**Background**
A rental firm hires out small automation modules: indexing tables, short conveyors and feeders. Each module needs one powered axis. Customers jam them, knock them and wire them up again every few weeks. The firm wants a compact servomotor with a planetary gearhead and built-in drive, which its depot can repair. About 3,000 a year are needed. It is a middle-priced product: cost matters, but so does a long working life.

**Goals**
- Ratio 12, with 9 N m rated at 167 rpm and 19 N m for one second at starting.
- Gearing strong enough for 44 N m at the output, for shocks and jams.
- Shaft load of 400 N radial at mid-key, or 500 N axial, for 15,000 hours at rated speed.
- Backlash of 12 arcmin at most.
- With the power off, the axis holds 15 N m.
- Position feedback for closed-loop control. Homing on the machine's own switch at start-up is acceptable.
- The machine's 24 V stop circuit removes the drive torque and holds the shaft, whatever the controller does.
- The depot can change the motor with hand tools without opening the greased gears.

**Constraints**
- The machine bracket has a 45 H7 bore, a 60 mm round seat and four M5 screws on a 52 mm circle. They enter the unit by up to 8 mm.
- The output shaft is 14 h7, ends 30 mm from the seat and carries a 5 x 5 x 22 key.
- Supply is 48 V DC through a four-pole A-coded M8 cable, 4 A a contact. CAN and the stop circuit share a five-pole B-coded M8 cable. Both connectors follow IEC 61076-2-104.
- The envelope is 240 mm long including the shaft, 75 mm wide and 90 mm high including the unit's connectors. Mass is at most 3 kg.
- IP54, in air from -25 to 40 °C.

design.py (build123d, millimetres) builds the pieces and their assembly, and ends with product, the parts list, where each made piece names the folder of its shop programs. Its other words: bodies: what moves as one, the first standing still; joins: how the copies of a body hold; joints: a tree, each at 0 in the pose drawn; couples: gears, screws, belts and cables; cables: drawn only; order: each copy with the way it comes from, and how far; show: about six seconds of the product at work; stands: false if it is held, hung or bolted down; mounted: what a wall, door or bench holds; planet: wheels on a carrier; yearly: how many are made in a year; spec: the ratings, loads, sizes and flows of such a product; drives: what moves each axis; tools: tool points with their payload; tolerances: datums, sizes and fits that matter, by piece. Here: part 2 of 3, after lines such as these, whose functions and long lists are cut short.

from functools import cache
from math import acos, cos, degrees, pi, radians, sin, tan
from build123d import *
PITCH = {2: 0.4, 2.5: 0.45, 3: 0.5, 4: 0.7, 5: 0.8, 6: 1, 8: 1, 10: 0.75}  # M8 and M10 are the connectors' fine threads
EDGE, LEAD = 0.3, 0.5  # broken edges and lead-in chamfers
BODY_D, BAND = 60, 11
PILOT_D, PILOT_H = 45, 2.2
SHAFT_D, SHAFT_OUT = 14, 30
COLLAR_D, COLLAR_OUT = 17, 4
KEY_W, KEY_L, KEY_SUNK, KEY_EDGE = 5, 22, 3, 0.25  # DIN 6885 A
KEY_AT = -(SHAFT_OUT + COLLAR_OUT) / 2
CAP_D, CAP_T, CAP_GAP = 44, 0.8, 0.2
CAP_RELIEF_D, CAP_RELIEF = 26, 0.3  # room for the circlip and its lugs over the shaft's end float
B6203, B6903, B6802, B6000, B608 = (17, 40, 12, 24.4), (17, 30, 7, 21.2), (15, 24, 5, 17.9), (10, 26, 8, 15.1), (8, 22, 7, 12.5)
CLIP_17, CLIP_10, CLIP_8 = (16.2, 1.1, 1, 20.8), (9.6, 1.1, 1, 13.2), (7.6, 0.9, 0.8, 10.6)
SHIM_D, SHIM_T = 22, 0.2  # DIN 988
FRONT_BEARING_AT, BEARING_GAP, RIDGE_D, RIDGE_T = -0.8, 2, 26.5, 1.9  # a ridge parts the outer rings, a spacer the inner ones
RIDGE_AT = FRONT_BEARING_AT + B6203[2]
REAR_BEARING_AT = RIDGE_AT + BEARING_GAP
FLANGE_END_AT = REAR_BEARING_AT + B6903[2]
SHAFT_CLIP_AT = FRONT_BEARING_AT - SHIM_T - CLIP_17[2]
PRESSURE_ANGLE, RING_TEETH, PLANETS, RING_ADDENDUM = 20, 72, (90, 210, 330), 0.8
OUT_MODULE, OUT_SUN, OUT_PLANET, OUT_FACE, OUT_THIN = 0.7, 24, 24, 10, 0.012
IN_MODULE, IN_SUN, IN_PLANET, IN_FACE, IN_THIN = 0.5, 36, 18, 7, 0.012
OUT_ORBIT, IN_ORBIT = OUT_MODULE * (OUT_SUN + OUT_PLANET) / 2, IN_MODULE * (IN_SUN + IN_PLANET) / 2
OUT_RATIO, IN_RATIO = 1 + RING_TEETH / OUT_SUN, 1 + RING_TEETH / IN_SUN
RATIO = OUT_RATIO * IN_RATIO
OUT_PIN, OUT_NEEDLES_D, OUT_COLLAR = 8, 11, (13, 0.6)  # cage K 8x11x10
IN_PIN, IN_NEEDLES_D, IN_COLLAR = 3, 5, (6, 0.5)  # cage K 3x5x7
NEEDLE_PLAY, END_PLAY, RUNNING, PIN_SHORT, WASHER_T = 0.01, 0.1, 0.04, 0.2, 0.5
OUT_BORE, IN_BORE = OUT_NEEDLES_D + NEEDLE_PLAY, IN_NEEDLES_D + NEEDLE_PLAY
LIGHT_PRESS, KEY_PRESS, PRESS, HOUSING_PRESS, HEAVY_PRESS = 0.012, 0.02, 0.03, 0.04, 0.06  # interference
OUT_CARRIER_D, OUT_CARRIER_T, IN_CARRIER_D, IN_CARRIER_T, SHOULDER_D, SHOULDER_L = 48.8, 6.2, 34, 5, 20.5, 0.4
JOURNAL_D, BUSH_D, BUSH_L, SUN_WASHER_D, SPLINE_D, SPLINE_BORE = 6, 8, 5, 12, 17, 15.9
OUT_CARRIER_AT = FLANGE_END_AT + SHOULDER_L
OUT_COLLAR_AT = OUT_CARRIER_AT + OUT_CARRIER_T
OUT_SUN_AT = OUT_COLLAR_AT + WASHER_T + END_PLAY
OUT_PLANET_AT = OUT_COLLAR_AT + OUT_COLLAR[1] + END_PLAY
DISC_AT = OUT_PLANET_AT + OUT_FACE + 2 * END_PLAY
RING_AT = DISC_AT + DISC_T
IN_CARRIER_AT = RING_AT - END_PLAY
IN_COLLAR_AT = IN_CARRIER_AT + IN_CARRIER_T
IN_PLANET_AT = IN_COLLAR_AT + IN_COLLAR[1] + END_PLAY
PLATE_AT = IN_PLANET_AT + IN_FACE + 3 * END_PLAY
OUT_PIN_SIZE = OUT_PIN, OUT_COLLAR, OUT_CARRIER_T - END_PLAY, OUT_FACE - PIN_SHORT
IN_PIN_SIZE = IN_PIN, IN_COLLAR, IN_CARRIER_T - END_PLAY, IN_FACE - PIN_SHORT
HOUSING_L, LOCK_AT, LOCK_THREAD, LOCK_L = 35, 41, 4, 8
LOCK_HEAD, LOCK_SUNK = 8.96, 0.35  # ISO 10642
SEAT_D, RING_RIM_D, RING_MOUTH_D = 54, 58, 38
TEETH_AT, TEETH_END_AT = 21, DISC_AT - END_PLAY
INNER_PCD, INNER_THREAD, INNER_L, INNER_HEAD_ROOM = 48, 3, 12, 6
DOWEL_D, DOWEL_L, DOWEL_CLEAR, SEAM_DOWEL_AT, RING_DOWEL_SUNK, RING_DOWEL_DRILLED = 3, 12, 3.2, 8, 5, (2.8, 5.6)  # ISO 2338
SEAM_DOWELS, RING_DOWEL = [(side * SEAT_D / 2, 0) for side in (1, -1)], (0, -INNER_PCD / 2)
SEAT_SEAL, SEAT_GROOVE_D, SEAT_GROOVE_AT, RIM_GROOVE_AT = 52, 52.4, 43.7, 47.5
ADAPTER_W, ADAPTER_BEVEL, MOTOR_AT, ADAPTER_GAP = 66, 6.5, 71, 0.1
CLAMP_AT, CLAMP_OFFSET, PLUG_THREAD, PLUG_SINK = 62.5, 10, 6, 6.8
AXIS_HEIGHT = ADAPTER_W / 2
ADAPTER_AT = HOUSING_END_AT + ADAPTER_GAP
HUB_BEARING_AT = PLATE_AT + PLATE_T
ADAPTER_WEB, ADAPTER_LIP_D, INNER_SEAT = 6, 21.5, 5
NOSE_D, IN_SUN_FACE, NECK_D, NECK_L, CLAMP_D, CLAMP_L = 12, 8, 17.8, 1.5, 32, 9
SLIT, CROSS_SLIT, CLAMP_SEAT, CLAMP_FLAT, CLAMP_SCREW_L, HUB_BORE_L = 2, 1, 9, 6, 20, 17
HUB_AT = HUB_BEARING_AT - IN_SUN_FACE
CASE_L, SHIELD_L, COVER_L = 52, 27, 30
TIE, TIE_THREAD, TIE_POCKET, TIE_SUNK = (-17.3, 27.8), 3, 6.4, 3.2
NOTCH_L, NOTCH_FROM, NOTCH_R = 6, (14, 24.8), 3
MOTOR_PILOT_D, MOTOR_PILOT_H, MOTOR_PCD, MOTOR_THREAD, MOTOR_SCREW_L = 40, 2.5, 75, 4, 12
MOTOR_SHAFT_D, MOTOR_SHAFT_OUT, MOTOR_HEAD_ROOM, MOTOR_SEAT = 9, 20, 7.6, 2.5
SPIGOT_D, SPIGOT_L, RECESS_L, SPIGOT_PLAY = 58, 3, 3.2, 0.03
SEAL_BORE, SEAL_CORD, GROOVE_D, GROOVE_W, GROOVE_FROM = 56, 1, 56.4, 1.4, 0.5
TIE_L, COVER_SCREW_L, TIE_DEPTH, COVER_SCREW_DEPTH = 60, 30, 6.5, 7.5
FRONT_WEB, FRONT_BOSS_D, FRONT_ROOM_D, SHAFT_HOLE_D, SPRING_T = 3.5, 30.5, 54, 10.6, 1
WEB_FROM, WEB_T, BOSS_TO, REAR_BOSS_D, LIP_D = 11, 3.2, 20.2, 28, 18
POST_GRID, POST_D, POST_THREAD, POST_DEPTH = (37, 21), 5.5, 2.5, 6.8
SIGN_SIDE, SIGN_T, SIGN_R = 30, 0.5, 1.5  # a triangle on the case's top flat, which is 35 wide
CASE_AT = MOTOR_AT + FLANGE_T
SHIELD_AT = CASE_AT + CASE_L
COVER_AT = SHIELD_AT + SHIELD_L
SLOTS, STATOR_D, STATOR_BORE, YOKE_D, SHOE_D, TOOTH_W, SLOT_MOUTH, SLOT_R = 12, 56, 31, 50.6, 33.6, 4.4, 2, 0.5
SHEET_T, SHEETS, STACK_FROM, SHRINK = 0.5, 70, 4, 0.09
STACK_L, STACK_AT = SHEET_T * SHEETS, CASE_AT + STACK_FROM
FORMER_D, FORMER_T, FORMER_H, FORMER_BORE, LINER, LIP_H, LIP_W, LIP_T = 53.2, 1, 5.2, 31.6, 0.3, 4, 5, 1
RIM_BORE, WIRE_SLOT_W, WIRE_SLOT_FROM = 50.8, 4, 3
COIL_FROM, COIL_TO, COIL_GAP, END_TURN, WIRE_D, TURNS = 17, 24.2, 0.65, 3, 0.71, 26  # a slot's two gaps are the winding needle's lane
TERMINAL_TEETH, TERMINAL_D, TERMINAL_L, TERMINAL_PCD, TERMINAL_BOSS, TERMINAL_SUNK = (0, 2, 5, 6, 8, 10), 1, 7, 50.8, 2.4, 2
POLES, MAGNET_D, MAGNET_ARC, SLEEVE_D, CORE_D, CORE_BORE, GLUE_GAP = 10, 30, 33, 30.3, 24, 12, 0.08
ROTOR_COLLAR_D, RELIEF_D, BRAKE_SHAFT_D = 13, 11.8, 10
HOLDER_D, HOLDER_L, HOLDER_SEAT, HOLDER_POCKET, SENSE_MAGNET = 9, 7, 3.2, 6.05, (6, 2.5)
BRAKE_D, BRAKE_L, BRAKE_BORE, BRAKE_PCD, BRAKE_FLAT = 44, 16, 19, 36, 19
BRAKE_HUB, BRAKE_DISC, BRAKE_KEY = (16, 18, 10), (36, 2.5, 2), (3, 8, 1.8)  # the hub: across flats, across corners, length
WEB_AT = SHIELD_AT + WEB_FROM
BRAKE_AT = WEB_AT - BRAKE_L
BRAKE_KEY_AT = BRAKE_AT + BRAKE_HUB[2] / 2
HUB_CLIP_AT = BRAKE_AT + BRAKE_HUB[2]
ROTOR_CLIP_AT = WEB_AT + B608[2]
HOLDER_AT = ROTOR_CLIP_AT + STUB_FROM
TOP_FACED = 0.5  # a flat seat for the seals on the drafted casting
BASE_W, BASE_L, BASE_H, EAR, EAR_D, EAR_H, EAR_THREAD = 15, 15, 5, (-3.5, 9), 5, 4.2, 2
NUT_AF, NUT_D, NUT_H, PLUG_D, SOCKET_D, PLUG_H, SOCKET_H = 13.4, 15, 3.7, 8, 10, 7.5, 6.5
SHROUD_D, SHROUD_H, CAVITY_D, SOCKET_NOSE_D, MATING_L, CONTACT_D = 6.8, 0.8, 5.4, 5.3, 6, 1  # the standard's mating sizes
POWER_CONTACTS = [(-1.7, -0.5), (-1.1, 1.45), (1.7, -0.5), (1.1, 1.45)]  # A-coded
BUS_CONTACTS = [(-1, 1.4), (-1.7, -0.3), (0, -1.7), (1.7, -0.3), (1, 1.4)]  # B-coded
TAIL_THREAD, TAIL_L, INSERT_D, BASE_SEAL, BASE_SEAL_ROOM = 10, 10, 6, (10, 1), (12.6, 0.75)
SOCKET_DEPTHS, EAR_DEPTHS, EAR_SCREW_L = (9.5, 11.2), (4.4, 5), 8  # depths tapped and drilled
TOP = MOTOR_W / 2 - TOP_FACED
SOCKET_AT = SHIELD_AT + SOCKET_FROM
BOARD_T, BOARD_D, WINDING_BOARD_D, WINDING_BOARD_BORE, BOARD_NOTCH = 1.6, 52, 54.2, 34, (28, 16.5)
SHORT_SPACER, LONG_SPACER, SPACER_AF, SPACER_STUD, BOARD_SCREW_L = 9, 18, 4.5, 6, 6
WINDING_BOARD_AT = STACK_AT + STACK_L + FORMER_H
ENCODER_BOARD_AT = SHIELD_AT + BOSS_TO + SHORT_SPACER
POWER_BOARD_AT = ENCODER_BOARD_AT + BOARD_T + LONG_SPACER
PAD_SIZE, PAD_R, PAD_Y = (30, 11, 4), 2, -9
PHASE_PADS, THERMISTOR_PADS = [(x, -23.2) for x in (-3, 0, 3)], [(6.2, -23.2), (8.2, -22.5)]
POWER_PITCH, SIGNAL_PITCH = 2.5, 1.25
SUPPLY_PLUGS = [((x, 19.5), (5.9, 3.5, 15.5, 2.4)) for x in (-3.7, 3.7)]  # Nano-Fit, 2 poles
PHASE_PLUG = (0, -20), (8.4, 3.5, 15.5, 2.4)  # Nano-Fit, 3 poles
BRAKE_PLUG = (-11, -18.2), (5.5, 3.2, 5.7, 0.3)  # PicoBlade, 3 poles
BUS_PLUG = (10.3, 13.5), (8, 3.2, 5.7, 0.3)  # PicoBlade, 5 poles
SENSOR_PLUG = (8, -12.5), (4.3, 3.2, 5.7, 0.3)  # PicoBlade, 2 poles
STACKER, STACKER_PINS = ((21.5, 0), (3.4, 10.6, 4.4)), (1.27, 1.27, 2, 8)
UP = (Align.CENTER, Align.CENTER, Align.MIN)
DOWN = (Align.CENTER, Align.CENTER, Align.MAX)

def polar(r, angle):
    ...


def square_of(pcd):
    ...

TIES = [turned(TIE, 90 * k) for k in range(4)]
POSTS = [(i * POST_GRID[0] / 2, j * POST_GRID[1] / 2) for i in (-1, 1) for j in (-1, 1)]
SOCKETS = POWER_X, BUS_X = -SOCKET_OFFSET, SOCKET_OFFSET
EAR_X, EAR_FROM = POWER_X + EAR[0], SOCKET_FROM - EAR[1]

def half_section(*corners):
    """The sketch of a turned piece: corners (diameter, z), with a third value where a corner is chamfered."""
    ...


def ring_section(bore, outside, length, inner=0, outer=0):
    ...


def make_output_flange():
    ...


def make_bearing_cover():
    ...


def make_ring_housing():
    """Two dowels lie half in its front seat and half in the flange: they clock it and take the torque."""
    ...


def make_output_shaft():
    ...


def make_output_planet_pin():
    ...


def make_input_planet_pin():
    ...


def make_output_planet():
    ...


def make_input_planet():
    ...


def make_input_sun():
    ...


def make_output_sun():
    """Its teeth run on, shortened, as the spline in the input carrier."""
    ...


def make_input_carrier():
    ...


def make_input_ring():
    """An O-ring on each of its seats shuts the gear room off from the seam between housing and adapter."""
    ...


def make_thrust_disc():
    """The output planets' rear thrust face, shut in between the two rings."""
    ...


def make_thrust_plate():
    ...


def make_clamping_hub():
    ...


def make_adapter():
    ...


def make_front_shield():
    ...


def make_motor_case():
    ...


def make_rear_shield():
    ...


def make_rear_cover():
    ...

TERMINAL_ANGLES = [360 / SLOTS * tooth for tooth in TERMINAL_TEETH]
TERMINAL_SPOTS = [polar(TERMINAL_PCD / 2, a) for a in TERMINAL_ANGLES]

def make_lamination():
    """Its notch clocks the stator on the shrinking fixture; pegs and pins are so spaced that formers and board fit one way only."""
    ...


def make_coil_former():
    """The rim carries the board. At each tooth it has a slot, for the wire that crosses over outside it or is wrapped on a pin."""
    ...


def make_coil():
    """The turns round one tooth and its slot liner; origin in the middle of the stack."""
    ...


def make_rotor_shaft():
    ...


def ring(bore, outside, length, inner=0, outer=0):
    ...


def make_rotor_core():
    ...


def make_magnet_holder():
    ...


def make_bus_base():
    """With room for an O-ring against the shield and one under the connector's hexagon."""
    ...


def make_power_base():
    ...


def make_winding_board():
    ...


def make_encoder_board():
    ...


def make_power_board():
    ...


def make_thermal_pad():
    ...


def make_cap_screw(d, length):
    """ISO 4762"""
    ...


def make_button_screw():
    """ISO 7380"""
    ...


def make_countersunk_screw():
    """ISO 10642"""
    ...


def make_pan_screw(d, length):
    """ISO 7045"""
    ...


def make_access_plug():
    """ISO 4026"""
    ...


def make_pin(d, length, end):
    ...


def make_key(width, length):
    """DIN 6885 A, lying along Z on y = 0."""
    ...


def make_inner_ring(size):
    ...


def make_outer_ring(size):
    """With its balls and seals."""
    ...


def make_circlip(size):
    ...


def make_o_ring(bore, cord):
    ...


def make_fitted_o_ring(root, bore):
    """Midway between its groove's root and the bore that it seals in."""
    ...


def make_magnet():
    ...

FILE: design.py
def make_brake_body():
    """Counter plate, armature, springs and magnet housing, with a flat for the motor's leads."""
    room = BRAKE_DISC[2] - 0.15, BRAKE_DISC[2] + BRAKE_DISC[1] + 0.15
    with BuildPart() as brake:
        revolve(half_section((BRAKE_BORE, 0), (BRAKE_D, 0, LEAD), (BRAKE_D, BRAKE_L, LEAD), (BRAKE_BORE, BRAKE_L), (BRAKE_BORE, room[1]),
                             (BRAKE_DISC[0] + 1, room[1]), (BRAKE_DISC[0] + 1, room[0]), (BRAKE_BORE, room[0])), Axis.Z)
        split(bisect_by=Plane.XZ.offset(BRAKE_FLAT), keep=Keep.BOTTOM)
        with Locations(*((*p, BRAKE_L) for p in square_of(BRAKE_PCD))):
            Cylinder(INNER_THREAD / 2, 9.5, align=DOWN, mode=Mode.SUBTRACT)
    return brake.part


def make_brake_disc():
    with BuildPart() as disc:
        with BuildSketch():
            Circle(BRAKE_DISC[0] / 2)
            RegularPolygon((BRAKE_HUB[0] + RUNNING) / 2, 6, major_radius=False, rotation=30, mode=Mode.SUBTRACT)
        extrude(amount=BRAKE_DISC[1])
    return disc.part


def make_brake_hub():
    flats, corners, length = BRAKE_HUB
    with BuildPart() as hub:
        with BuildSketch():
            RegularPolygon(flats / 2, 6, major_radius=False, rotation=30)
        extrude(amount=length)
        revolve(ring_section(BRAKE_SHAFT_D + KEY_PRESS, corners, length, EDGE, 1.2), Axis.Z, mode=Mode.INTERSECT)
        Box(BRAKE_KEY[0] + KEY_PRESS, BRAKE_SHAFT_D / 2 + 1.4, length, align=(Align.CENTER, Align.MIN, Align.MIN), mode=Mode.SUBTRACT)
    return hub.part


def connector_shell(barrel):
    """A panel connector's shell round its insert; origin under the hexagon."""
    with BuildPart() as shell:
        with BuildSketch():
            RegularPolygon(NUT_AF / 2, 6, major_radius=False, rotation=30)
        extrude(amount=NUT_H)
        revolve(half_section((0, 0), (NUT_D, 0), (NUT_D, NUT_H, 0.7), (0, NUT_H)), Axis.Z, mode=Mode.INTERSECT)
        revolve(half_section((0, -TAIL_L), (TAIL_THREAD, -TAIL_L, LEAD), (TAIL_THREAD, NUT_H), *barrel, (0, barrel[-1][1])), Axis.Z)
        Hole(INSERT_D / 2)
    return shell.part


def make_power_shell():
    """Its M8 x 1 thread, for the cable plug's nut, is drawn as rings"""
    crests = [(PLUG_D - 0.9 * (k % 2), NUT_H + 1.2 + k * PITCH[PLUG_D] / 2) for k in range(10)]
    return connector_shell([(PLUG_D, NUT_H), *crests, (PLUG_D - 0.9, NUT_H + PLUG_H - SHROUD_H)])


def make_bus_shell():
    top = NUT_H + SOCKET_H
    with BuildPart() as shell:
        add(connector_shell([(SOCKET_D, top - EDGE), (SOCKET_D - 2 * EDGE, top)]))
        with Locations((0, 0, top)):
            Cylinder(PLUG_D / 2, MATING_L, align=DOWN, mode=Mode.SUBTRACT)
        with Locations((SOCKET_D / 2 + 0.9, 0, top)):
            Cylinder(1.3, SOCKET_H - 1, align=DOWN, mode=Mode.SUBTRACT)
    return shell.part


def make_power_insert():
    """An open shroud round four pins."""
    top = NUT_H + PLUG_H
    with BuildPart() as insert:
        revolve(half_section((0, -TAIL_L), (INSERT_D, -TAIL_L), (INSERT_D, top - SHROUD_H), (SHROUD_D, top - SHROUD_H), (SHROUD_D, top, 0.2),
                             (CAVITY_D, top), (CAVITY_D, top - MATING_L), (0, top - MATING_L)), Axis.Z)
        with Locations(*((*p, top - MATING_L) for p in POWER_CONTACTS)):
            Cylinder(CONTACT_D / 2, MATING_L - LEAD, align=UP)
    return insert.part


def make_bus_insert():
    """A nose with five sockets, that enters the cable plug's shroud."""
    top = NUT_H + SOCKET_H
    with BuildPart() as insert:
        revolve(half_section((0, -TAIL_L), (INSERT_D, -TAIL_L), (INSERT_D, top - MATING_L), (SOCKET_NOSE_D, top - MATING_L),
                             (SOCKET_NOSE_D, top, 0.2), (0, top)), Axis.Z)
        with Locations(*((*p, top) for p in BUS_CONTACTS)):
            Cylinder(CONTACT_D / 2, MATING_L, align=DOWN, mode=Mode.SUBTRACT)
    return insert.part


def make_spacer(length):
    with BuildPart() as spacer:
        with BuildSketch():
            RegularPolygon(SPACER_AF / 2, 6, major_radius=False)
        extrude(amount=length)
        Cylinder(POST_THREAD / 2, SPACER_STUD, align=DOWN)
        with Locations((0, 0, length)):
            Cylinder(POST_THREAD / 2, SPACER_STUD, align=DOWN, mode=Mode.SUBTRACT)
    return spacer.part


def make_plug(size):
    """A board socket with its keyed plug in it."""
    width, depth, high, latch = size
    with BuildPart() as plug:
        Box(width, depth, 0.6 * high, align=UP)
        Box(width - 1.2, depth - 0.6, high, align=UP)
        with Locations((0, depth / 2, 0.4 * high)):
            Box(0.3 * width, 2 * latch, 0.5 * high, align=UP)
    return plug.part


def make_stacker_socket():
    with BuildPart() as socket:
        Box(*STACKER[1], align=UP)
        with Locations((0, 0, STACKER[1][2])), GridLocations(*STACKER_PINS):
            Box(0.4, 0.4, 3.5, align=DOWN, mode=Mode.SUBTRACT)
    return socket.part


def make_stacker():
    with BuildPart() as header:
        Box(*STACKER[1][:2], 2, align=UP)
        with Locations((0, 0, LONG_SPACER - STACKER[1][2] - 2.3)):
            Box(*STACKER[1][:2], 2, align=UP)
        with GridLocations(*STACKER_PINS):
            Box(0.4, 0.4, LONG_SPACER - STACKER[1][2] + 3, align=UP)
    return header.part


def make_hot_surface_sign():
    """ISO 7010 W017, drawn without its print."""
    with BuildPart() as sign:
        with BuildSketch() as outline:
            Polygon(*(polar(SIGN_SIDE / 3 ** 0.5, a) for a in (90, 210, 330)), align=None)
            fillet(outline.vertices(), SIGN_R)
        extrude(amount=SIGN_T)
    return sign.part


AXIS = Plane((0, 0, AXIS_HEIGHT), x_dir=(0, 1, 0), z_dir=(1, 0, 0)).location
REVERSED = Rot(Y=180)


def at(station, xy=(0, 0), turn=0):
    return AXIS * Location((*xy, station), (0, 0, turn))


def on_top(x, station, height=0):
    return at(station, (x, TOP + height)) * Rot(X=-90)


def spot(station, xy=(0, 0)):
    return [round(v, 3) for v in (station, xy[0], xy[1] + AXIS_HEIGHT)]


if __name__ == "__main__":
    out_spots, in_spots = [polar(OUT_ORBIT, a) for a in PLANETS], [polar(IN_ORBIT, a) for a in PLANETS]
    output_planet, input_planet, lamination, former, coil = make_output_planet(), make_input_planet(), make_lamination(), make_coil_former(), make_coil()
    output_pin, input_pin, terminal = make_output_planet_pin(), make_input_planet_pin(), make_pin(TERMINAL_D, TERMINAL_L, 0.1)
    output_cage, input_cage = ring(OUT_PIN + NEEDLE_PLAY, OUT_BORE, OUT_FACE), ring(IN_PIN + NEEDLE_PLAY, IN_BORE, IN_FACE)
    dowel, magnet, supply_plug = make_pin(DOWEL_D, DOWEL_L, EDGE), make_magnet(), make_plug(SUPPLY_PLUGS[0][1])
    lock_screw, m3_screw, m4_screw = make_countersunk_screw(), make_cap_screw(INNER_THREAD, INNER_L), make_cap_screw(MOTOR_THREAD, MOTOR_SCREW_L)
    tie_screw, cover_screw = make_cap_screw(TIE_THREAD, TIE_L), make_button_screw()
    board_screw = make_pan_screw(POST_THREAD, BOARD_SCREW_L)
    case_seal, base_seal = make_fitted_o_ring(GROOVE_D, SPIGOT_D), make_o_ring(*BASE_SEAL)
    short_spacer, long_spacer = make_spacer(SHORT_SPACER), make_spacer(LONG_SPACER)
    power_at, bus_at = (on_top(x, SOCKET_AT, BASE_H) for x in SOCKETS)
    assembly = Compound(children=[
        at(0) * make_output_flange(),  # Output flange-1
        at(-PILOT_H - CAP_T) * make_bearing_cover(),  # Bearing cover-1
        at(BAND) * make_ring_housing(),  # Ring housing-1
        at(0) * make_output_shaft(),  # Output shaft-1
        at(KEY_AT, (0, SHAFT_D / 2 - KEY_SUNK)) * make_key(KEY_W, KEY_L),  # Output key-1
        *[at(SEAM_DOWEL_AT, p) * dowel for p in SEAM_DOWELS],  # Housing dowel
        at(FRONT_BEARING_AT) * make_inner_ring(B6203),  # Output bearing inner ring-1
        at(FRONT_BEARING_AT) * make_outer_ring(B6203),  # Output bearing outer ring-1
        at(RIDGE_AT) * ring(COLLAR_D + 0.1, SHOULDER_D, BEARING_GAP),  # Bearing spacer-1
        at(REAR_BEARING_AT) * make_inner_ring(B6903),  # Carrier bearing inner ring-1
        at(REAR_BEARING_AT) * make_outer_ring(B6903),  # Carrier bearing outer ring-1
        at(FRONT_BEARING_AT - SHIM_T) * ring(COLLAR_D + 0.1, SHIM_D, SHIM_T),  # Shim-1
        at(SHAFT_CLIP_AT) * make_circlip(CLIP_17),  # Shaft circlip-1
        at(OUT_COLLAR_AT - BUSH_L) * ring(JOURNAL_D, BUSH_D, BUSH_L, outer=EDGE),  # Sun bush-1
        at(OUT_COLLAR_AT) * ring(JOURNAL_D + 0.1, SUN_WASHER_D, WASHER_T),  # Sun thrust washer-1
        *[at(OUT_COLLAR_AT, p) * output_pin for p in out_spots],  # Output planet pin
        *[at(OUT_PLANET_AT, p) * output_cage for p in out_spots],  # Output needle cage
        *[at(OUT_PLANET_AT, p, a + 180 / OUT_PLANET) * output_planet for p, a in zip(out_spots, PLANETS)],  # Output planet
        at(DISC_AT) * make_thrust_disc(),  # Thrust disc-1
        at(OUT_SUN_AT) * make_output_sun(),  # Output sun-1
        at(IN_CARRIER_AT) * make_input_carrier(),  # Input carrier-1
        *[at(IN_COLLAR_AT, p) * input_pin for p in in_spots],  # Input planet pin
        *[at(IN_PLANET_AT, p) * input_cage for p in in_spots],  # Input needle cage
        *[at(IN_PLANET_AT, p, a + 180 / IN_PLANET) * input_planet for p, a in zip(in_spots, PLANETS)],  # Input planet
        at(HUB_AT) * make_input_sun(),  # Input sun-1
        at(RING_AT) * make_input_ring(),  # Input ring-1
        at(SEAT_GROOVE_AT + GROOVE_W / 2) * make_fitted_o_ring(SEAT_GROOVE_D, SEAT_D),  # Housing O-ring-1
        at(RIM_GROOVE_AT + GROOVE_W / 2) * case_seal,  # Adapter O-ring-1
        at(PLATE_AT - RING_DOWEL_SUNK, RING_DOWEL) * dowel,  # Adapter dowel-1
        *[at(LOCK_AT, polar(BODY_D / 2 - LOCK_SUNK, a), a) * Rot(Y=90) * lock_screw for a in range(0, 360, 90)],  # Ring screw with thread lock
        at(PLATE_AT) * make_thrust_plate(),  # Thrust plate-1
        at(HUB_BEARING_AT) * make_inner_ring(B6802),  # Hub bearing inner ring-1
        at(HUB_BEARING_AT) * make_outer_ring(B6802),  # Hub bearing outer ring-1
        at(HUB_AT) * make_clamping_hub(),  # Clamping hub-1
        at(CLAMP_AT, (-CLAMP_SEAT, CLAMP_OFFSET)) * Rot(Y=-90) * make_cap_screw(MOTOR_THREAD, CLAMP_SCREW_L),  # Clamp screw-1
        at(ADAPTER_AT) * make_adapter(),  # Adapter-1
        *[at(HUB_BEARING_AT + INNER_SEAT, p) * m3_screw for p in square_of(INNER_PCD)],  # Adapter screw with thread lock
        at(CLAMP_AT, (-ADAPTER_W / 2 + 0.1, CLAMP_OFFSET)) * Rot(Y=-90) * make_access_plug(),  # Access plug-1
        *[at(MOTOR_AT + MOTOR_SEAT, p) * m4_screw for p in square_of(MOTOR_PCD)],  # Motor screw with thread lock
        at(MOTOR_AT) * make_front_shield(),  # Front shield-1
        at(CASE_AT) * make_motor_case(),  # Motor case-1
        at(SHIELD_AT) * make_rear_shield(),  # Rear shield-1
        at(COVER_AT) * make_rear_cover(),  # Rear cover-1
        on_top(0, CASE_AT + CASE_L / 2, TOP_FACED) * make_hot_surface_sign(),  # Hot-surface sign-1
        *[at(z + GROOVE_FROM + GROOVE_W / 2) * case_seal for z in (CASE_AT, SHIELD_AT, COVER_AT)],  # Case O-ring
        *[at(MOTOR_AT + TIE_SUNK, p) * REVERSED * tie_screw for p in TIES],  # Tie screw
        *[at(COVER_AT + COVER_L - NOTCH_L, p) * cover_screw for p in TIES],  # Cover screw
        *[at(STACK_AT + k * SHEET_T) * lamination for k in range(SHEETS)],  # Stator lamination
        *[place * former for place in (at(STACK_AT) * REVERSED, at(STACK_AT + STACK_L))],  # Coil former
        *[at(STACK_AT + STACK_L / 2, turn=360 / SLOTS * k) * coil for k in range(SLOTS)],  # Stator coil
        *[at(STACK_AT + STACK_L + WIRE_SLOT_FROM - TERMINAL_SUNK, p) * terminal for p in TERMINAL_SPOTS],  # Terminal pin
        at(WINDING_BOARD_AT) * make_winding_board(),  # Winding board-1
        at(MOTOR_AT) * make_rotor_shaft(),  # Rotor shaft-1
        at(STACK_AT) * make_rotor_core(),  # Rotor core-1
        *[at(STACK_AT, turn=360 / POLES * k) * magnet for k in range(POLES)],  # Rotor magnet
        at(STACK_AT) * ring(MAGNET_D, SLEEVE_D, STACK_L),  # Rotor sleeve-1
        at(MOTOR_AT) * ring(B6000[1] - 5, B6000[1] - 0.3, SPRING_T),  # Wave washer-1
        at(MOTOR_AT + SPRING_T) * make_inner_ring(B6000),  # Front bearing inner ring-1
        at(MOTOR_AT + SPRING_T) * make_outer_ring(B6000),  # Front bearing outer ring-1
        at(WEB_AT) * make_inner_ring(B608),  # Rear bearing inner ring-1
        at(WEB_AT) * make_outer_ring(B608),  # Rear bearing outer ring-1
        at(ROTOR_CLIP_AT) * make_circlip(CLIP_8),  # Rotor circlip-1
        at(BRAKE_AT) * make_brake_body(),  # Brake body-1
        at(BRAKE_AT + BRAKE_DISC[2]) * make_brake_disc(),  # Brake disc-1
        at(BRAKE_AT) * make_brake_hub(),  # Brake hub-1
        at(HUB_CLIP_AT) * make_circlip(CLIP_10),  # Brake circlip-1
        at(BRAKE_KEY_AT, (0, BRAKE_SHAFT_D / 2 - BRAKE_KEY[2])) * make_key(*BRAKE_KEY[:2]),  # Brake key-1
        *[at(WEB_AT + WEB_T, p) * m3_screw for p in square_of(BRAKE_PCD)],  # Brake screw with thread lock
        at(HOLDER_AT) * make_magnet_holder(),  # Magnet holder-1
        at(HOLDER_AT + HOLDER_L - SENSE_MAGNET[1]) * make_pin(*SENSE_MAGNET, 0.2),  # Encoder magnet-1
        *[at(SHIELD_AT + BOSS_TO, p) * short_spacer for p in POSTS],  # Short spacer
        at(ENCODER_BOARD_AT) * make_encoder_board(),  # Encoder board-1
        *[at(ENCODER_BOARD_AT + BOARD_T, p) * long_spacer for p in POSTS],  # Long spacer
        at(POWER_BOARD_AT + BOARD_T) * REVERSED * make_power_board(),  # Power board-1
        *[at(POWER_BOARD_AT + BOARD_T, p) * board_screw for p in POSTS],  # Board screw
        at(POWER_BOARD_AT + BOARD_T, (0, PAD_Y)) * make_thermal_pad(),  # Thermal pad-1
        *[at(POWER_BOARD_AT, place) * REVERSED * supply_plug for place, _ in SUPPLY_PLUGS],  # Supply plug
        at(POWER_BOARD_AT, PHASE_PLUG[0]) * REVERSED * Rot(Z=180) * make_plug(PHASE_PLUG[1]),  # Phase plug-1
        at(POWER_BOARD_AT, BRAKE_PLUG[0]) * REVERSED * make_plug(BRAKE_PLUG[1]),  # Brake plug-1
        at(ENCODER_BOARD_AT + BOARD_T, BUS_PLUG[0]) * make_plug(BUS_PLUG[1]),  # Bus plug-1
        at(ENCODER_BOARD_AT + BOARD_T, SENSOR_PLUG[0]) * make_plug(SENSOR_PLUG[1]),  # Thermistor plug-1
        at(ENCODER_BOARD_AT + BOARD_T, STACKER[0]) * make_stacker_socket(),  # Board socket-1
        at(POWER_BOARD_AT, STACKER[0]) * REVERSED * make_stacker(),  # Board header-1
        on_top(POWER_X, SOCKET_AT) * make_power_base(),  # Power connector base-1
        on_top(BUS_X, SOCKET_AT) * make_bus_base(),  # Bus connector base-1
        *[on_top(x, SOCKET_AT, h) * base_seal for h in (BASE_SEAL_ROOM[1] / 2, BASE_H - BASE_SEAL_ROOM[1] / 2) for x in SOCKETS],  # Connector O-ring
        on_top(EAR_X, SHIELD_AT + EAR_FROM, EAR_H) * make_pan_screw(EAR_THREAD, EAR_SCREW_L),  # Base screw-1
        power_at * make_power_shell(),  # Power connector shell-1
        power_at * make_power_insert(),  # Power connector insert-1
        bus_at * Rot(Z=180) * make_bus_shell(),  # Bus connector shell-1
        bus_at * make_bus_insert(),  # Bus connector insert-1
    ])


def copies(name, count):
    return [f"{name}-{k + 1}" for k in range(count)]


def made(name, material, finish):
    return {name: {"folder": name.lower().replace(" ", "_"), "material": material, "finish": finish}}


def bought(name, what, finish, material, grams, **more):
    return {name: {"bought": what, "finish": finish, "material": material, "grams": grams, **more}}


def thread(male, d, start, end):
    return {"male": male, "d": d, "pitch": PITCH[d], "from": list(start), "to": list(end)}


def spacer_threads(length):
    return [thread(True, POST_THREAD, (0, 0, 0), (0, 0, -SPACER_STUD)), thread(False, POST_THREAD, (0, 0, length), (0, 0, length - SPACER_STUD))]


def put(names, way=None, travel=0, **more):
    return {"put": [names] if isinstance(names, str) else names, **({"from": way, "travel": travel} if way else {}), **more}


def planets_on(stage):
    return [put(copies(f"{stage} {part}", 3), REAR, 20) for part in ("needle cage", "planet")]


def bands(*features, datums=()):
    """Close sizes of a piece: a point on a round face and its band on the size as drawn, or on a flat one and its plus or minus from the first datum.

    A third value is the zone in which a round face's axis lies.
    """
    listed = [{"at": list(point), "place" if isinstance(band, float) else "size": band, **({"position": zone[0]} if zone else {})}
              for point, band, *zone in features]
    return {"general": "ISO 2768-mK", **({"datums": [list(p) for p in datums]} if datums else {}), "features": listed}


def on(d, z):
    return d / 2, 0, z


def across(d, z):
    """A point clear of the holes on the main axes and the diagonals."""
    return *polar(d / 2, 20), z


def spigot_bands(z):
    groove = z + GROOVE_FROM
    return (across(SPIGOT_D - SPIGOT_PLAY, groove + GROOVE_W + EDGE), "js6"), (across(GROOVE_D, groove + GROOVE_W / 2), "h9")


def pin_bands(d, collar, seat, race):
    middle = (d + collar[0]) / 2
    return bands((on(d, -seat / 2), RACE), (on(d, collar[1] + race / 2), RACE), (on(middle, collar[1]), 0.01), datums=[on(middle, 0), on(d, -seat / 2)])


def planet_bands(bore, face):
    return bands((on(bore, face / 2), RACEWAY), (on(bore + 1.5, face), 0.01), datums=[on(bore + 1.5, 0), on(bore, face / 2)])


def bearing(name, number=1):
    return [f"{name} inner ring-{number}", f"{name} outer ring-{number}"]


def hinge(name, on, moves, station, xy=(0, 0)):
    return {"name": name, "type": "hinge", "on": on, "moves": moves, "at": spot(station, xy), "axis": REAR}


def lead(d, colour, *points):
    """A wire through (station, (x, y), direction) on the fixed body."""
    return {"d": d, "finish": f"{colour} plastic", "through": [["frame", spot(z, xy), way] for z, xy, way in points]}


def beside(place, dx, dy=0):
    return place[0] + dx, place[1] + dy


def poles(count, pitch):
    return [(k - (count - 1) / 2) * pitch for k in range(count)]


def mouth(plug, dx):
    """Where a lead enters a plug of the power board."""
    return POWER_BOARD_AT - plug[1][2], beside(plug[0], dx), REAR


def looped(plug, dx, side):
    """A lead's way through a notch of the encoder board, and back into a plug on that board."""
    top = ENCODER_BOARD_AT + BOARD_T + plug[1][2]
    return [(top, beside(plug[0], dx, side * 2 * LOOP_R), REAR), (top + LOOP_R, beside(plug[0], dx, side * LOOP_R), BELOW if side > 0 else ABOVE),
            (top, beside(plug[0], dx), FRONT)]


def coil_end(angle):
    station = STACK_AT + STACK_L + FORMER_T + END_TURN + WIRE_D / 2
    return lead(WIRE_D, "orange", *((station, polar(r, angle), [0, *polar(1, angle)]) for r in (COIL_FROM + END_TURN, TERMINAL_PCD / 2)))


def from_tail(x, contact, low):
    """A lead's way down from its connector's contact, until it runs toward the rear at the height low."""
    x, station = x + contact[0], SOCKET_AT - contact[1]
    return [(station, (x, TAIL), BELOW), (station + BEND_R, (x, low), REAR)]


FRONT, REAR, ABOVE, BELOW, NEAR = [-1, 0, 0], [1, 0, 0], [0, 0, 1], [0, 0, -1], [0, -1, 0]
MOTOR_PAINT, STEEL, HARD = "#4c4d50 paint", "steel", "bearing steel 100Cr6"
BRAKE = "spring-applied holding brake 24 V 8 W 1.4 N m, 44 x 16, with a flat"
POWER_CONNECTOR = "M8 x 1 panel plug, A-coded, 4 poles, 60 V 4 A, tail M10 x 0.75"
BUS_CONNECTOR = "M8 x 1 panel socket, B-coded, 5 poles, 30 V 3 A, tail M10 x 0.75"
TAIL_THREADS = [thread(True, TAIL_THREAD, (0, 0, 0), (0, 0, -TAIL_L))]
LAMINATIONS, COILS, MAGNETS = copies("Stator lamination", SHEETS), copies("Stator coil", SLOTS), copies("Rotor magnet", POLES)
TERMINALS = copies("Terminal pin", len(TERMINAL_TEETH))
TAIL = TOP + BASE_H - TAIL_L
BEND_R, LOOP_R, SLACK_Y = 4.6, 3.6, 14.5  # bends of power and signal leads; the power leads' slack hangs in toward the axis
K5 = [0, 0.008]  # bearing journals are drawn at their nominal size and ground to k5
RACE, RACEWAY = [-0.004, 0], [-0.006, 0]  # pins and planets' bores leave the needles 0.004 to 0.014; with the teeth, 11 arcmin at the most
PIN_ZONE = 0.02  # true position of the planet pins' holes
BLANKED = [-0.03, 0.05]  # the laminations' outside, which grows as the die wears
MOTOR_RATED, MOTOR_PEAK, MOTOR_RPM, EFFICIENCY = 0.85, 1.8, 2000, 0.9  # the efficiency counts the bearings' and seals' drag

product = {
    "name": "Servomotor with planetary gearhead",
    "yearly": 3000,
    "pieces": {
        **made("Output flange", "steel C45", "zinc steel"),
        **made("Bearing cover", "stainless steel 303", "stainless steel"),
        **made("Ring housing", "alloy steel 42CrMo4", "blackened steel"),
        **made("Output shaft", "alloy steel 42CrMo4", STEEL),
        **made("Output planet pin", HARD, STEEL),
        **made("Output planet", "case-hardening steel 16MnCr5", STEEL),
        **made("Output sun", "case-hardening steel 16MnCr5", STEEL),
        **made("Input carrier", "alloy steel 42CrMo4", STEEL),
        **made("Input planet pin", HARD, STEEL),
        **made("Input planet", "case-hardening steel 16MnCr5", STEEL),
        **made("Input sun", "case-hardening steel 16MnCr5", STEEL),
        **made("Input ring", "alloy steel 42CrMo4", STEEL),
        **made("Thrust disc", "spring steel", STEEL),
        **made("Thrust plate", "spring steel", STEEL),
        **made("Clamping hub", "alloy steel 42CrMo4", STEEL),
        **made("Adapter", "aluminium 6061-T6", "aluminium"),
        **made("Front shield", "aluminium A380", MOTOR_PAINT),
        **made("Motor case", "aluminium 6063-T6", MOTOR_PAINT),
        **made("Rear shield", "aluminium A380", MOTOR_PAINT),
        **made("Rear cover", "aluminium A380", MOTOR_PAINT),
        **made("Stator lamination", "electrical steel M400-50A", STEEL),
        **made("Coil former", "PA6-GF30", "white plastic"),
        **made("Rotor shaft", "steel C45", STEEL),
        **made("Rotor core", "free-cutting steel 11SMnPb30", STEEL),
        **made("Magnet holder", "brass C360", "brass"),
        **made("Power connector base", "PA6-GF30", "black plastic"),
        **made("Bus connector base", "PA6-GF30", "black plastic"),
        **made("Winding board", "FR4", "green plastic"),
        **made("Encoder board", "FR4", "green plastic"),
        **made("Power board", "FR4", "green plastic"),
        **made("Thermal pad", "silicone", "grey silicone"),  # gap filler of Shore 00 40: about 30 N at its squeeze of 0.6
        # Ball bearings are 2RS, greased, C3, each one unit that is listed as its two rings
        **{f"{name} {part} ring": {"bought": f"BEARING {size}"} for part in ("inner", "outer")
           for name, size in (("Output bearing", 6203), ("Carrier bearing", 6903), ("Hub bearing", 6802), ("Front bearing", 6000), ("Rear bearing", 608))},
        "Ring screw with thread lock": {"bought": f"ISO10642 M{LOCK_THREAD}x{LOCK_L}", "finish": "stainless steel"},
        # Clamp, tie, cover, board and base screws, the spacers and the access plug get a drop of thread lock too
        "Clamp screw": {"bought": f"ISO4762 M{MOTOR_THREAD}x{CLAMP_SCREW_L}"},  # class 12.9, tightened to 4.2 N m
        "Motor screw with thread lock": {"bought": f"ISO4762 M{MOTOR_THREAD}x{MOTOR_SCREW_L}", "finish": "blackened steel"},
        "Adapter screw with thread lock": {"bought": f"ISO4762 M{INNER_THREAD}x{INNER_L}"},
        "Brake screw with thread lock": {"bought": f"ISO4762 M{INNER_THREAD}x{INNER_L}"},
        "Tie screw": {"bought": f"ISO4762 M{TIE_THREAD}x{TIE_L}", "finish": "zinc steel"},
        "Cover screw": {"bought": f"ISO7380 M{TIE_THREAD}x{COVER_SCREW_L}", "finish": "blackened steel"},
        "Board screw": {"bought": f"ISO7045 M{POST_THREAD}x{BOARD_SCREW_L}"},
        "Base screw": {"bought": f"ISO7045 M{EAR_THREAD}x{EAR_SCREW_L}", "finish": "stainless steel"},

        "Access plug": {"bought": f"ISO4026 M{PLUG_THREAD}x{PLUG_THREAD}", "finish": "stainless steel"},
        **{f"{name} dowel": {"bought": f"ISO2338 {DOWEL_D}x{DOWEL_L}"} for name in ("Housing", "Adapter")},
        **{f"{name} O-ring": {"bought": f"ORING {bore}x{SEAL_CORD}", "material": "rubber NBR"}
           for name, bore in (("Housing", SEAT_SEAL), ("Adapter", SEAL_BORE), ("Case", SEAL_BORE))},
        "Connector O-ring": {"bought": f"ORING {BASE_SEAL[0]}x{BASE_SEAL[1]}", "material": "rubber NBR"},
        "Encoder magnet": {"bought": f"MAGNET {SENSE_MAGNET[0]}x{SENSE_MAGNET[1]}"},  # magnetised across its diameter
        **bought("Output key", "parallel key DIN 6885 A 5x5x22", STEEL, "steel C45", 4.1),
        **bought("Brake key", "parallel key DIN 6885 A 3x3x8", STEEL, "steel C45", 0.5),
        # Circlips are drawn without their lugs
        **bought("Shaft circlip", "circlip DIN 471 17x1", "blackened steel", "spring steel", 0.8, flexible=True),
        **bought("Brake circlip", "circlip DIN 471 10x1", "blackened steel", "spring steel", 0.4, flexible=True),
        **bought("Rotor circlip", "circlip DIN 471 8x0.8", "blackened steel", "spring steel", 0.2, flexible=True),
        # The shim and the sun's washer are chosen in steps of 0.1, to take up what the bearings' widths and the gears' lengths leave
        **bought("Shim", "shim ring 17x22x0.2", STEEL, "spring steel", 0.2),
        **bought("Bearing spacer", "ground spacer ring 17x20.5x2", STEEL, "spring steel", 1.6),
        **bought("Sun bush", "sintered bronze bush 6x8x5", "bronze", "sintered bronze", 0.8),  # sold 0.03 oversize for its press
        **bought("Sun thrust washer", "hardened thrust washer DIN 988 6x12x0.5", STEEL, "spring steel", 0.3),
        **bought("Output needle cage", "needle roller bearing cage K 8x11x10", STEEL, HARD, 1.8),
        **bought("Input needle cage", "needle roller bearing cage K 3x5x7", STEEL, HARD, 0.3),
        # The wave washer is 2.5 high when free, and is drawn as a flat ring of its fitted height
        **bought("Wave washer", "bearing preload wave washer 21x25.7, 1 high as fitted, 40 N", "blackened steel", "spring steel", 0.5),
        # Only wire and liner are bought; the maker winds each coil on its tooth, and it is drawn as one solid
        **bought("Stator coil", f"enamelled copper wire {WIRE_D}, class F, {TURNS} turns on an aramid slot liner", "copper", "copper", 8.5),
        **bought("Terminal pin", f"tinned brass solder pin {TERMINAL_D}x{TERMINAL_L}", "brass", "brass C260", 0.05),
        **bought("Rotor magnet", "sintered NdFeB arc magnet 30x24x35, 33 degrees, N42SH", "nickel steel", "neodymium", 6),
        **bought("Rotor sleeve", "glass-fibre sleeve 30.3x30x35", "#b9b98a plastic", "FR4", 0.9),
        **bought("Brake body", BRAKE, "zinc steel", STEEL, 115,
                 threads=[thread(False, INNER_THREAD, (*p, BRAKE_L), (*p, BRAKE_L - 9.5)) for p in square_of(BRAKE_PCD)]),
        **bought("Brake disc", BRAKE, "blackened steel", STEEL, 10),
        **bought("Brake hub", "hexagon hub of the holding brake, 16 across flats x 10, bore 10 with keyway", "blackened steel", STEEL, 10),
        **bought("Short spacer", f"hexagon spacer M2.5x{SHORT_SPACER}, male-female", "brass", "brass C360", 1.3, threads=spacer_threads(SHORT_SPACER)),
        **bought("Long spacer", f"hexagon spacer M2.5x{LONG_SPACER}, male-female", "brass", "brass C360", 2.6, threads=spacer_threads(LONG_SPACER)),
        # Each plug is drawn as one piece with its socket; the socket is soldered, the plug is crimped to its leads
        **bought("Supply plug", "Nano-Fit socket and plug, 2 poles, 8 A, 105 C", "black plastic", "PA6", 0.6),
        **bought("Phase plug", "Nano-Fit socket and plug, 3 poles, 8 A, 105 C", "black plastic", "PA6", 0.9),
        **bought("Brake plug", "PicoBlade socket and plug, 3 poles, 1 A, 105 C", "white plastic", "PA6", 0.1),
        **bought("Bus plug", "PicoBlade socket and plug, 5 poles, 1 A, 105 C", "white plastic", "PA6", 0.2),
        **bought("Thermistor plug", "PicoBlade socket and plug, 2 poles, 1 A, 105 C", "white plastic", "PA6", 0.1),
        **bought("Board socket", "board socket 2 x 8, 1.27 mm pitch", "black plastic", "PA6", 0.4),
        **bought("Board header", "stacking pin header 2 x 8, 1.27 mm pitch", "black plastic", "PA6", 0.8),
        **bought("Power connector shell", POWER_CONNECTOR, "chrome", "brass C360", 9, threads=TAIL_THREADS),
        **bought("Power connector insert", POWER_CONNECTOR, "#b3151b plastic", "PA6", 1.2),
        **bought("Bus connector shell", BUS_CONNECTOR, "chrome", "brass C360", 10,
                 threads=[*TAIL_THREADS, thread(False, PLUG_D, (0, 0, NUT_H + SOCKET_H), (0, 0, NUT_H + SOCKET_H - MATING_L))]),
        **bought("Bus connector insert", BUS_CONNECTOR, "#43b036 plastic", "PA6", 1.2),
        **bought("Hot-surface sign", f"self-adhesive aluminium sign ISO 7010 W017, side {SIGN_SIDE}", "#f9a800 paint", "aluminium 6061-T6", 0.5),
    },
    "bodies": {
        "frame": ["Output flange-1"],
        "output": ["Output shaft-1", "Output key-1", "Output bearing inner ring-1", "Bearing spacer-1", "Carrier bearing inner ring-1", "Shim-1",
                   "Shaft circlip-1", "Sun bush-1", "Sun thrust washer-1", *copies("Output planet pin", 3)],
        "carrier": ["Input carrier-1", "Output sun-1", *copies("Input planet pin", 3)],
        **{f"{stage.lower()} planet {k}": [f"{stage} planet-{k}", f"{stage} needle cage-{k}"] for stage in ("Output", "Input") for k in (1, 2, 3)},
        # The brake is drawn released; its disc slides on the hub, which is keyed between a shoulder and a circlip
        "rotor": ["Rotor shaft-1", "Rotor core-1", *MAGNETS, "Rotor sleeve-1", "Front bearing inner ring-1", "Rear bearing inner ring-1",
                  "Rotor circlip-1", "Brake disc-1", "Brake hub-1", "Brake key-1", "Brake circlip-1", "Magnet holder-1", "Encoder magnet-1",
                  "Clamping hub-1", "Clamp screw-1", "Input sun-1", "Hub bearing inner ring-1"],
    },
    "joins": [
        ["Output flange-1", "Ring housing-1", "press"],  # with retaining compound, which also seals it
        *[[part, "Output flange-1", "press"] for part in ("Bearing cover-1", *copies("Housing dowel", 2))],
        ["Adapter dowel-1", "Input ring-1", "press"],
        *[[part, "Output shaft-1", "press"] for part in ("Output bearing inner ring-1", "Carrier bearing inner ring-1", *copies("Output planet pin", 3),
                                                         "Sun bush-1", "Output key-1")],
        *[[part, "Input carrier-1", "press"] for part in (*copies("Input planet pin", 3), "Output sun-1")],
        ["Input sun-1", "Clamping hub-1", "press"], ["Hub bearing inner ring-1", "Clamping hub-1", "press"],
        ["Clamping hub-1", "Rotor shaft-1", "clamp"],
        *[[part, "Rotor shaft-1", "press"] for part in ("Rotor core-1", "Front bearing inner ring-1", "Rear bearing inner ring-1", "Brake key-1")],
        *[[f"{name} connector insert-1", f"{name} connector shell-1", "press"] for name in ("Power", "Bus")],
        ["Thermal pad-1", "Power board-1", "glue"], ["Hot-surface sign-1", "Motor case-1", "glue"],  # both self-adhesive
        *[[magnet, part, "glue"] for magnet in MAGNETS for part in ("Rotor core-1", "Rotor sleeve-1")],  # north and south out by turns
        ["Magnet holder-1", "Rotor shaft-1", "glue"], ["Encoder magnet-1", "Magnet holder-1", "glue"],
        *[[a, b, "glue"] for a, b in zip(LAMINATIONS, LAMINATIONS[1:])],  # bonding varnish
        *[[sheet, "Motor case-1", "press"] for sheet in LAMINATIONS],  # the case is shrunk over the stack at 180 C
        *[[coil, former, "tie"] for coil in COILS for former in copies("Coil former", 2)],  # wound on, then varnished
        *[[pin, part, how] for pin in TERMINALS for part, how in (("Coil former-2", "glue"), ("Winding board-1", "solder"))],
        *[[part, "Power board-1", "solder"] for part in (*copies("Supply plug", 2), "Phase plug-1", "Brake plug-1", "Board header-1")],
        *[[f"{part}-1", "Encoder board-1", "solder"] for part in ("Bus plug", "Thermistor plug", "Board socket")],
    ],
    "joints": [
        hinge("output", "frame", "output", RIDGE_AT),
        hinge("carrier", "frame", "carrier", IN_CARRIER_AT),
        hinge("rotor", "frame", "rotor", STACK_AT),
        *[hinge(f"output planet {k}", "output", f"output planet {k}", OUT_PLANET_AT + OUT_FACE / 2, polar(OUT_ORBIT, a)) for k, a in enumerate(PLANETS, 1)],
        *[hinge(f"input planet {k}", "carrier", f"input planet {k}", IN_PLANET_AT + IN_FACE / 2, polar(IN_ORBIT, a)) for k, a in enumerate(PLANETS, 1)],
    ],
    "couples": [
        *[{"follows": f"output planet {k}", "drive": "output", "ratio": -RING_TEETH / OUT_PLANET, "between": [f"Output planet-{k}", "Ring housing-1"],
           "planet": True} for k in (1, 2, 3)],
        {"follows": "carrier", "drive": "output", "ratio": OUT_RATIO, "between": ["Output sun-1", "Output planet-1"], "planet": True},
        *[{"follows": f"input planet {k}", "drive": "carrier", "ratio": -RING_TEETH / IN_PLANET, "between": [f"Input planet-{k}", "Input ring-1"],
           "planet": True} for k in (1, 2, 3)],
        {"follows": "rotor", "drive": "carrier", "ratio": IN_RATIO, "between": ["Input sun-1", "Input planet-1"], "planet": True},
    ],
    "drives": [{"joint": "output", "by": ["Stator coil-1", "Rotor magnet-1"], "rated": round(MOTOR_RATED * RATIO * EFFICIENCY),
                "peak": round(MOTOR_PEAK * RATIO * EFFICIENCY), "speed": MOTOR_RPM * 6 / RATIO, "brake": True}],
    "tools": [{"on": "Output shaft-1", "at": spot(KEY_AT), "payload_kg": 40}],  # the shaft's radial rating of 400 N
    # Rails. 48 V from the machine's supply, with its braking chopper: 4.3 A rated, and the drive draws no more than 8 A. It feeds bridge, brake
    # and converter, comes on two contacts of the power connector and leaves on the other two, and passes an 8 A fuse on the power board.
    # 12 V, 0.15 A from the power board's converter: the encoder board, through the board header.
    # 12 V gate rail, 30 mA: the only supply of the gate drivers and the brake's driver. An optocoupler on the encoder board switches it.
    # 3.3 V, 0.1 A from the encoder board's converter: controller, angle sensor and the inner side of the CAN transceiver.
    # 3.3 V, 10 mA from the power board's regulator: shunt amplifiers and the bridge's thermistor.
    # 5 V, 30 mA from an isolating converter and a regulator on the encoder board: the transceiver's bus side. The bus's 0 V carries no motor current.
    # Stop: the machine's stop button breaks the 24 V to the bus connector's enable contact, and with it the gate rail. Whatever the controller
    # does, the bridge opens and the brake falls in; the 48 V stays on, so its chopper takes what the motor feeds back.
    # Motor: three half bridges with a shunt each, by three 0.5 mm2 leads from the phase plug to the winding board. A phase has 0.42 ohm cold;
    # 0.23 N m an ampere give the rated torque at 3.7 A rms and the peak at 7.8 A, for a second and up to 1200 rpm.
    # Brake: a low-side switch releases it with 24 V, then holds it with 12 V (2 W), by two leads from the brake plug.
    # Heat: 49 W at the rated point; bolted to a machine in air of 40 C, the case reaches about 85 C and the boards 95 C.
    # Encoder: the angle sensor on the encoder board, over the magnet. Thermistor: on the winding board, by two leads to its plug.
    # Bus: enable and its return, CAN high, CAN low and 0 V, by five leads from the bus connector to the bus plug. The bus is terminated outside.
    "cables": [
        *[coil_end(a) for a in TERMINAL_ANGLES],  # each is wrapped on its pin under the board, and soldered
        *[lead(1.4, colour, (WINDING_BOARD_AT + BOARD_T, pad, REAR), (WEB_AT + WEB_T, pad, REAR),
               (WEB_AT + WEB_T + 2 * BEND_R, (dx, -SLACK_Y), REAR), mouth(PHASE_PLUG, dx))
          for pad, dx, colour in zip(PHASE_PADS, poles(3, POWER_PITCH), ("brown", "black", "grey"))],
        *[lead(0.9, "white", (WINDING_BOARD_AT + BOARD_T, pad, REAR), (WEB_AT + WEB_T, pad, REAR), *looped(SENSOR_PLUG, dx, -1))
          for pad, dx in zip(THERMISTOR_PADS, poles(2, SIGNAL_PITCH))],
        *[lead(1, "yellow", (WEB_AT - 2 * LOOP_R, (dx - 2 * LOOP_R, -BRAKE_FLAT), BELOW),
               *((z, (dx - 2 * LOOP_R, -BRAKE_FLAT - LOOP_R), REAR) for z in (WEB_AT - LOOP_R, WEB_AT + WEB_T)), mouth(BRAKE_PLUG, dx))
          for dx in poles(3, SIGNAL_PITCH)[::2]],
        *[lead(1.4, colour, *from_tail(POWER_X, contact, SLACK_Y), mouth(plug, dx))
          for colour, dx, contacts in zip(("red", "blue"), poles(2, POWER_PITCH), (POWER_CONTACTS[:2], POWER_CONTACTS[2:]))
          for contact, plug in zip(contacts, SUPPLY_PLUGS)],
        *[lead(0.9, colour, *from_tail(BUS_X, contact, TAIL - BEND_R), *looped(BUS_PLUG, dx, 1))
          for contact, dx, colour in zip(BUS_CONTACTS, poles(5, SIGNAL_PITCH), ("brown", "grey", "white", "blue", "black"))],
    ],
    "order": [
        put("Output flange-1"),
        put(copies("Housing dowel", 2), REAR, 15),
        put("Ring housing-1", REAR, 12),
        # Each bearing is pressed by its inner ring, with the shaft backed on its carrier; the outer rings slide in their seats
        {"group": "output shaft", "steps": [
            put("Output shaft-1"), put("Sun bush-1", REAR, 8), put(copies("Output planet pin", 3), REAR, 10),
            put(bearing("Carrier bearing"), FRONT, 55), put("Bearing spacer-1", FRONT, 48)]},
        put("@output shaft", REAR, 80),
        put(bearing("Output bearing"), FRONT, 45),
        put("Shim-1", FRONT, 32), put("Shaft circlip-1", FRONT, 32), put("Bearing cover-1", FRONT, 32),
        put("Sun thrust washer-1", REAR, 22), *planets_on("Output"), put("Thrust disc-1", REAR, 10),
        {"group": "input stage", "steps": [put("Input carrier-1"), put("Output sun-1", FRONT, 8), put(copies("Input planet pin", 3), REAR, 8)]},
        put("@input stage", REAR, 30),
        {"group": "input ring", "steps": [
            put("Input ring-1"), put("Adapter dowel-1", REAR, 8), put("Housing O-ring-1", FRONT, 8), put("Adapter O-ring-1", REAR, 6)]},
        put("@input ring", REAR, 16),
        *[put(screw, [0, *polar(1, a)], 12) for screw, a in zip(copies("Ring screw with thread lock", 4), range(0, 360, 90))],  # it seals them too
        *planets_on("Input"),  # each stage is greased as its planets go on
        put("Thrust plate-1", REAR, 10),
        {"group": "adapter", "steps": [
            put("Adapter-1"), put(bearing("Hub bearing"), FRONT, 14),
            {"group": "hub", "steps": [put("Clamping hub-1"), put("Clamp screw-1", NEAR, 28)]}, put("@hub", REAR, 30),
            put("Input sun-1", FRONT, 12)]},
        put("@adapter", REAR, 16),
        put(copies("Adapter screw with thread lock", 4), REAR, 28),
        {"group": "motor", "steps": [
            put("Motor case-1"),
            {"group": "stator", "steps": [
                put(LAMINATIONS[0]), *[put(sheet, REAR, 2) for sheet in LAMINATIONS[1:]],
                put("Coil former-1", FRONT, 5), put("Coil former-2", REAR, 5), put(TERMINALS, REAR, 6),
                put(COILS, in_place="wound"), put("Winding board-1", REAR, 6)]},
            put("@stator", FRONT, 50),
            put("Case O-ring-2", REAR, 6),
            # The brake, released, goes over its hub in the open; the shield then slides over the rear bearing and is screwed to the brake
            {"group": "rotor", "steps": [
                put("Rotor shaft-1"), put("Rotor core-1", REAR, 75), put(MAGNETS, REAR, 75), put("Rotor sleeve-1", REAR, 75),
                put(bearing("Front bearing"), FRONT, 32), put("Brake key-1", ABOVE, 6), put("Brake hub-1", REAR, 30), put("Brake circlip-1", REAR, 20),
                put(["Brake body-1", "Brake disc-1"], REAR, 30), put(bearing("Rear bearing"), REAR, 14), put("Rotor circlip-1", REAR, 8),
                put("Rear shield-1", REAR, 26), put(copies("Brake screw with thread lock", 4), REAR, 28), put("Case O-ring-3", REAR, 6)]},
            put("@rotor", REAR, 85),  # the stator's two plugs pass the brake's flat and the window
            {"group": "front shield", "steps": [put("Front shield-1"), put("Case O-ring-1", REAR, 6), put("Wave washer-1", REAR, 12)]},
            put("@front shield", FRONT, 32),
            put(copies("Tie screw", 4), FRONT, 66),
            {"group": "encoder magnet", "steps": [put("Magnet holder-1"), put("Encoder magnet-1", REAR, 5)]}, put("@encoder magnet", REAR, 12),
            put(copies("Connector O-ring", 2), ABOVE, 5), put(["Power connector base-1", "Bus connector base-1"], ABOVE, 8),
            put("Base screw-1", ABOVE, 12), put(copies("Connector O-ring", 4)[2:], ABOVE, 5),
            put(["Power connector shell-1", "Power connector insert-1"], ABOVE, 14), put(["Bus connector shell-1", "Bus connector insert-1"], ABOVE, 14),
            put(copies("Short spacer", 4), REAR, 18),
            {"group": "encoder board", "steps": [put("Encoder board-1"), put(["Bus plug-1", "Thermistor plug-1", "Board socket-1"], REAR, 5)]},
            put("@encoder board", REAR, 8),
            put(copies("Long spacer", 4), REAR, 10),
            {"group": "power board", "steps": [
                put("Power board-1"), put([*copies("Supply plug", 2), "Phase plug-1", "Brake plug-1", "Board header-1"], FRONT, 5)]},
            put("@power board", REAR, 20),  # once a board is down, its leads are plugged in from the open side
            put(copies("Board screw", 4), REAR, 10), put("Thermal pad-1", REAR, 5),
            put("Rear cover-1", REAR, 30), put(copies("Cover screw", 4), REAR, 42), put("Hot-surface sign-1", ABOVE, 10)]},
        put("@motor", REAR, 24),  # on a bead of flange sealant
        put(copies("Motor screw with thread lock", 4), REAR, 18),
        put("Access plug-1", NEAR, 10),  # the clamp screw, slack till now, is first tightened through this hole
        put("Output key-1", ABOVE, 8),
    ],
    "show": [{"move": {"output": 360}, "seconds": 2.5}, {"move": {"output": 270}, "seconds": 0.8}, {"move": {"output": 180}, "seconds": 0.8},
             {"move": {"output": 0}, "seconds": 1.9}],
    "tolerances": {
        "Output flange": bands((across(PILOT_D, -PILOT_H / 2), "h7"), (across(SEAT_D + HOUSING_PRESS, (BAND + FLANGE_END_AT) / 2), "js6"),
                               (across(B6203[1], FRONT_BEARING_AT + B6203[2] / 2), "H6"), (across(B6903[1], REAR_BEARING_AT + B6903[2] / 2), "H6"),
                               (across(B6203[1] - 2, RIDGE_AT), 0.03), (across(B6903[1] - 2, RIDGE_AT + RIDGE_T), 0.03),
                               (across(PILOT_D - 2, -PILOT_H), 0.05),
                               datums=[across(BODY_D - 3, BAND), across(SEAT_D + HOUSING_PRESS, (BAND + FLANGE_END_AT) / 2)]),
        "Bearing cover": bands((on(B6203[1] + HEAVY_PRESS, CAP_T + EDGE), "js7"), (on(CAP_RELIEF_D - 2, CAP_T - CAP_RELIEF), 0.05),
                               datums=[on(CAP_D - 2, CAP_T), on(B6203[1] + HEAVY_PRESS, CAP_T + EDGE)]),
        "Ring housing": bands((across(SEAT_D, (TEETH_AT - BAND) / 2), "JS6"), (across(SEAT_D, LOCK_AT - BAND), "JS6"),
                              (across(BODY_D - 2, HOUSING_L), 0.03), (across(SEAT_D - 1, TEETH_END_AT - BAND), 0.04),
                              datums=[across(BODY_D - 2, 0), across(SEAT_D, (TEETH_AT - BAND) / 2)]),
        "Output shaft": bands((on(SHAFT_D, KEY_AT), "h7"), (on(COLLAR_D, REAR_BEARING_AT), K5), (on(OUT_CARRIER_D / 2, OUT_COLLAR_AT), 0.03),
                              *(((*polar(OUT_ORBIT, a), OUT_CARRIER_AT + OUT_CARRIER_T / 2), "JS6", PIN_ZONE) for a in PLANETS),
                              (on((CLIP_17[0] + COLLAR_D) / 2, SHAFT_CLIP_AT), 0.05),
                              (on(BUSH_D, OUT_COLLAR_AT - BUSH_L / 2), "H7"), datums=[on(SHOULDER_D - 1, FLANGE_END_AT), on(COLLAR_D, REAR_BEARING_AT)]),
        "Output planet pin": pin_bands(*OUT_PIN_SIZE),
        "Output planet": planet_bands(OUT_BORE, OUT_FACE),
        "Output sun": bands((on(JOURNAL_D - RUNNING, -BUSH_L / 2), "js6"), (on(BUSH_D, IN_COLLAR_AT - OUT_SUN_AT), 0.03),
                            datums=[on(BUSH_D, 0), on(JOURNAL_D - RUNNING, -BUSH_L / 2)]),
        "Input carrier": bands(*(((*polar(IN_ORBIT, a), IN_CARRIER_T / 2), "JS6", PIN_ZONE) for a in PLANETS), (on(2 * IN_ORBIT, IN_CARRIER_T), 0.03),
                               datums=[on(2 * IN_ORBIT, 0), on(SPLINE_D, IN_CARRIER_T / 2)]),
        "Input planet pin": pin_bands(*IN_PIN_SIZE),
        "Input planet": planet_bands(IN_BORE, IN_FACE),
        "Input sun": bands((on(NOSE_D, IN_SUN_FACE / 2), "JS6")),
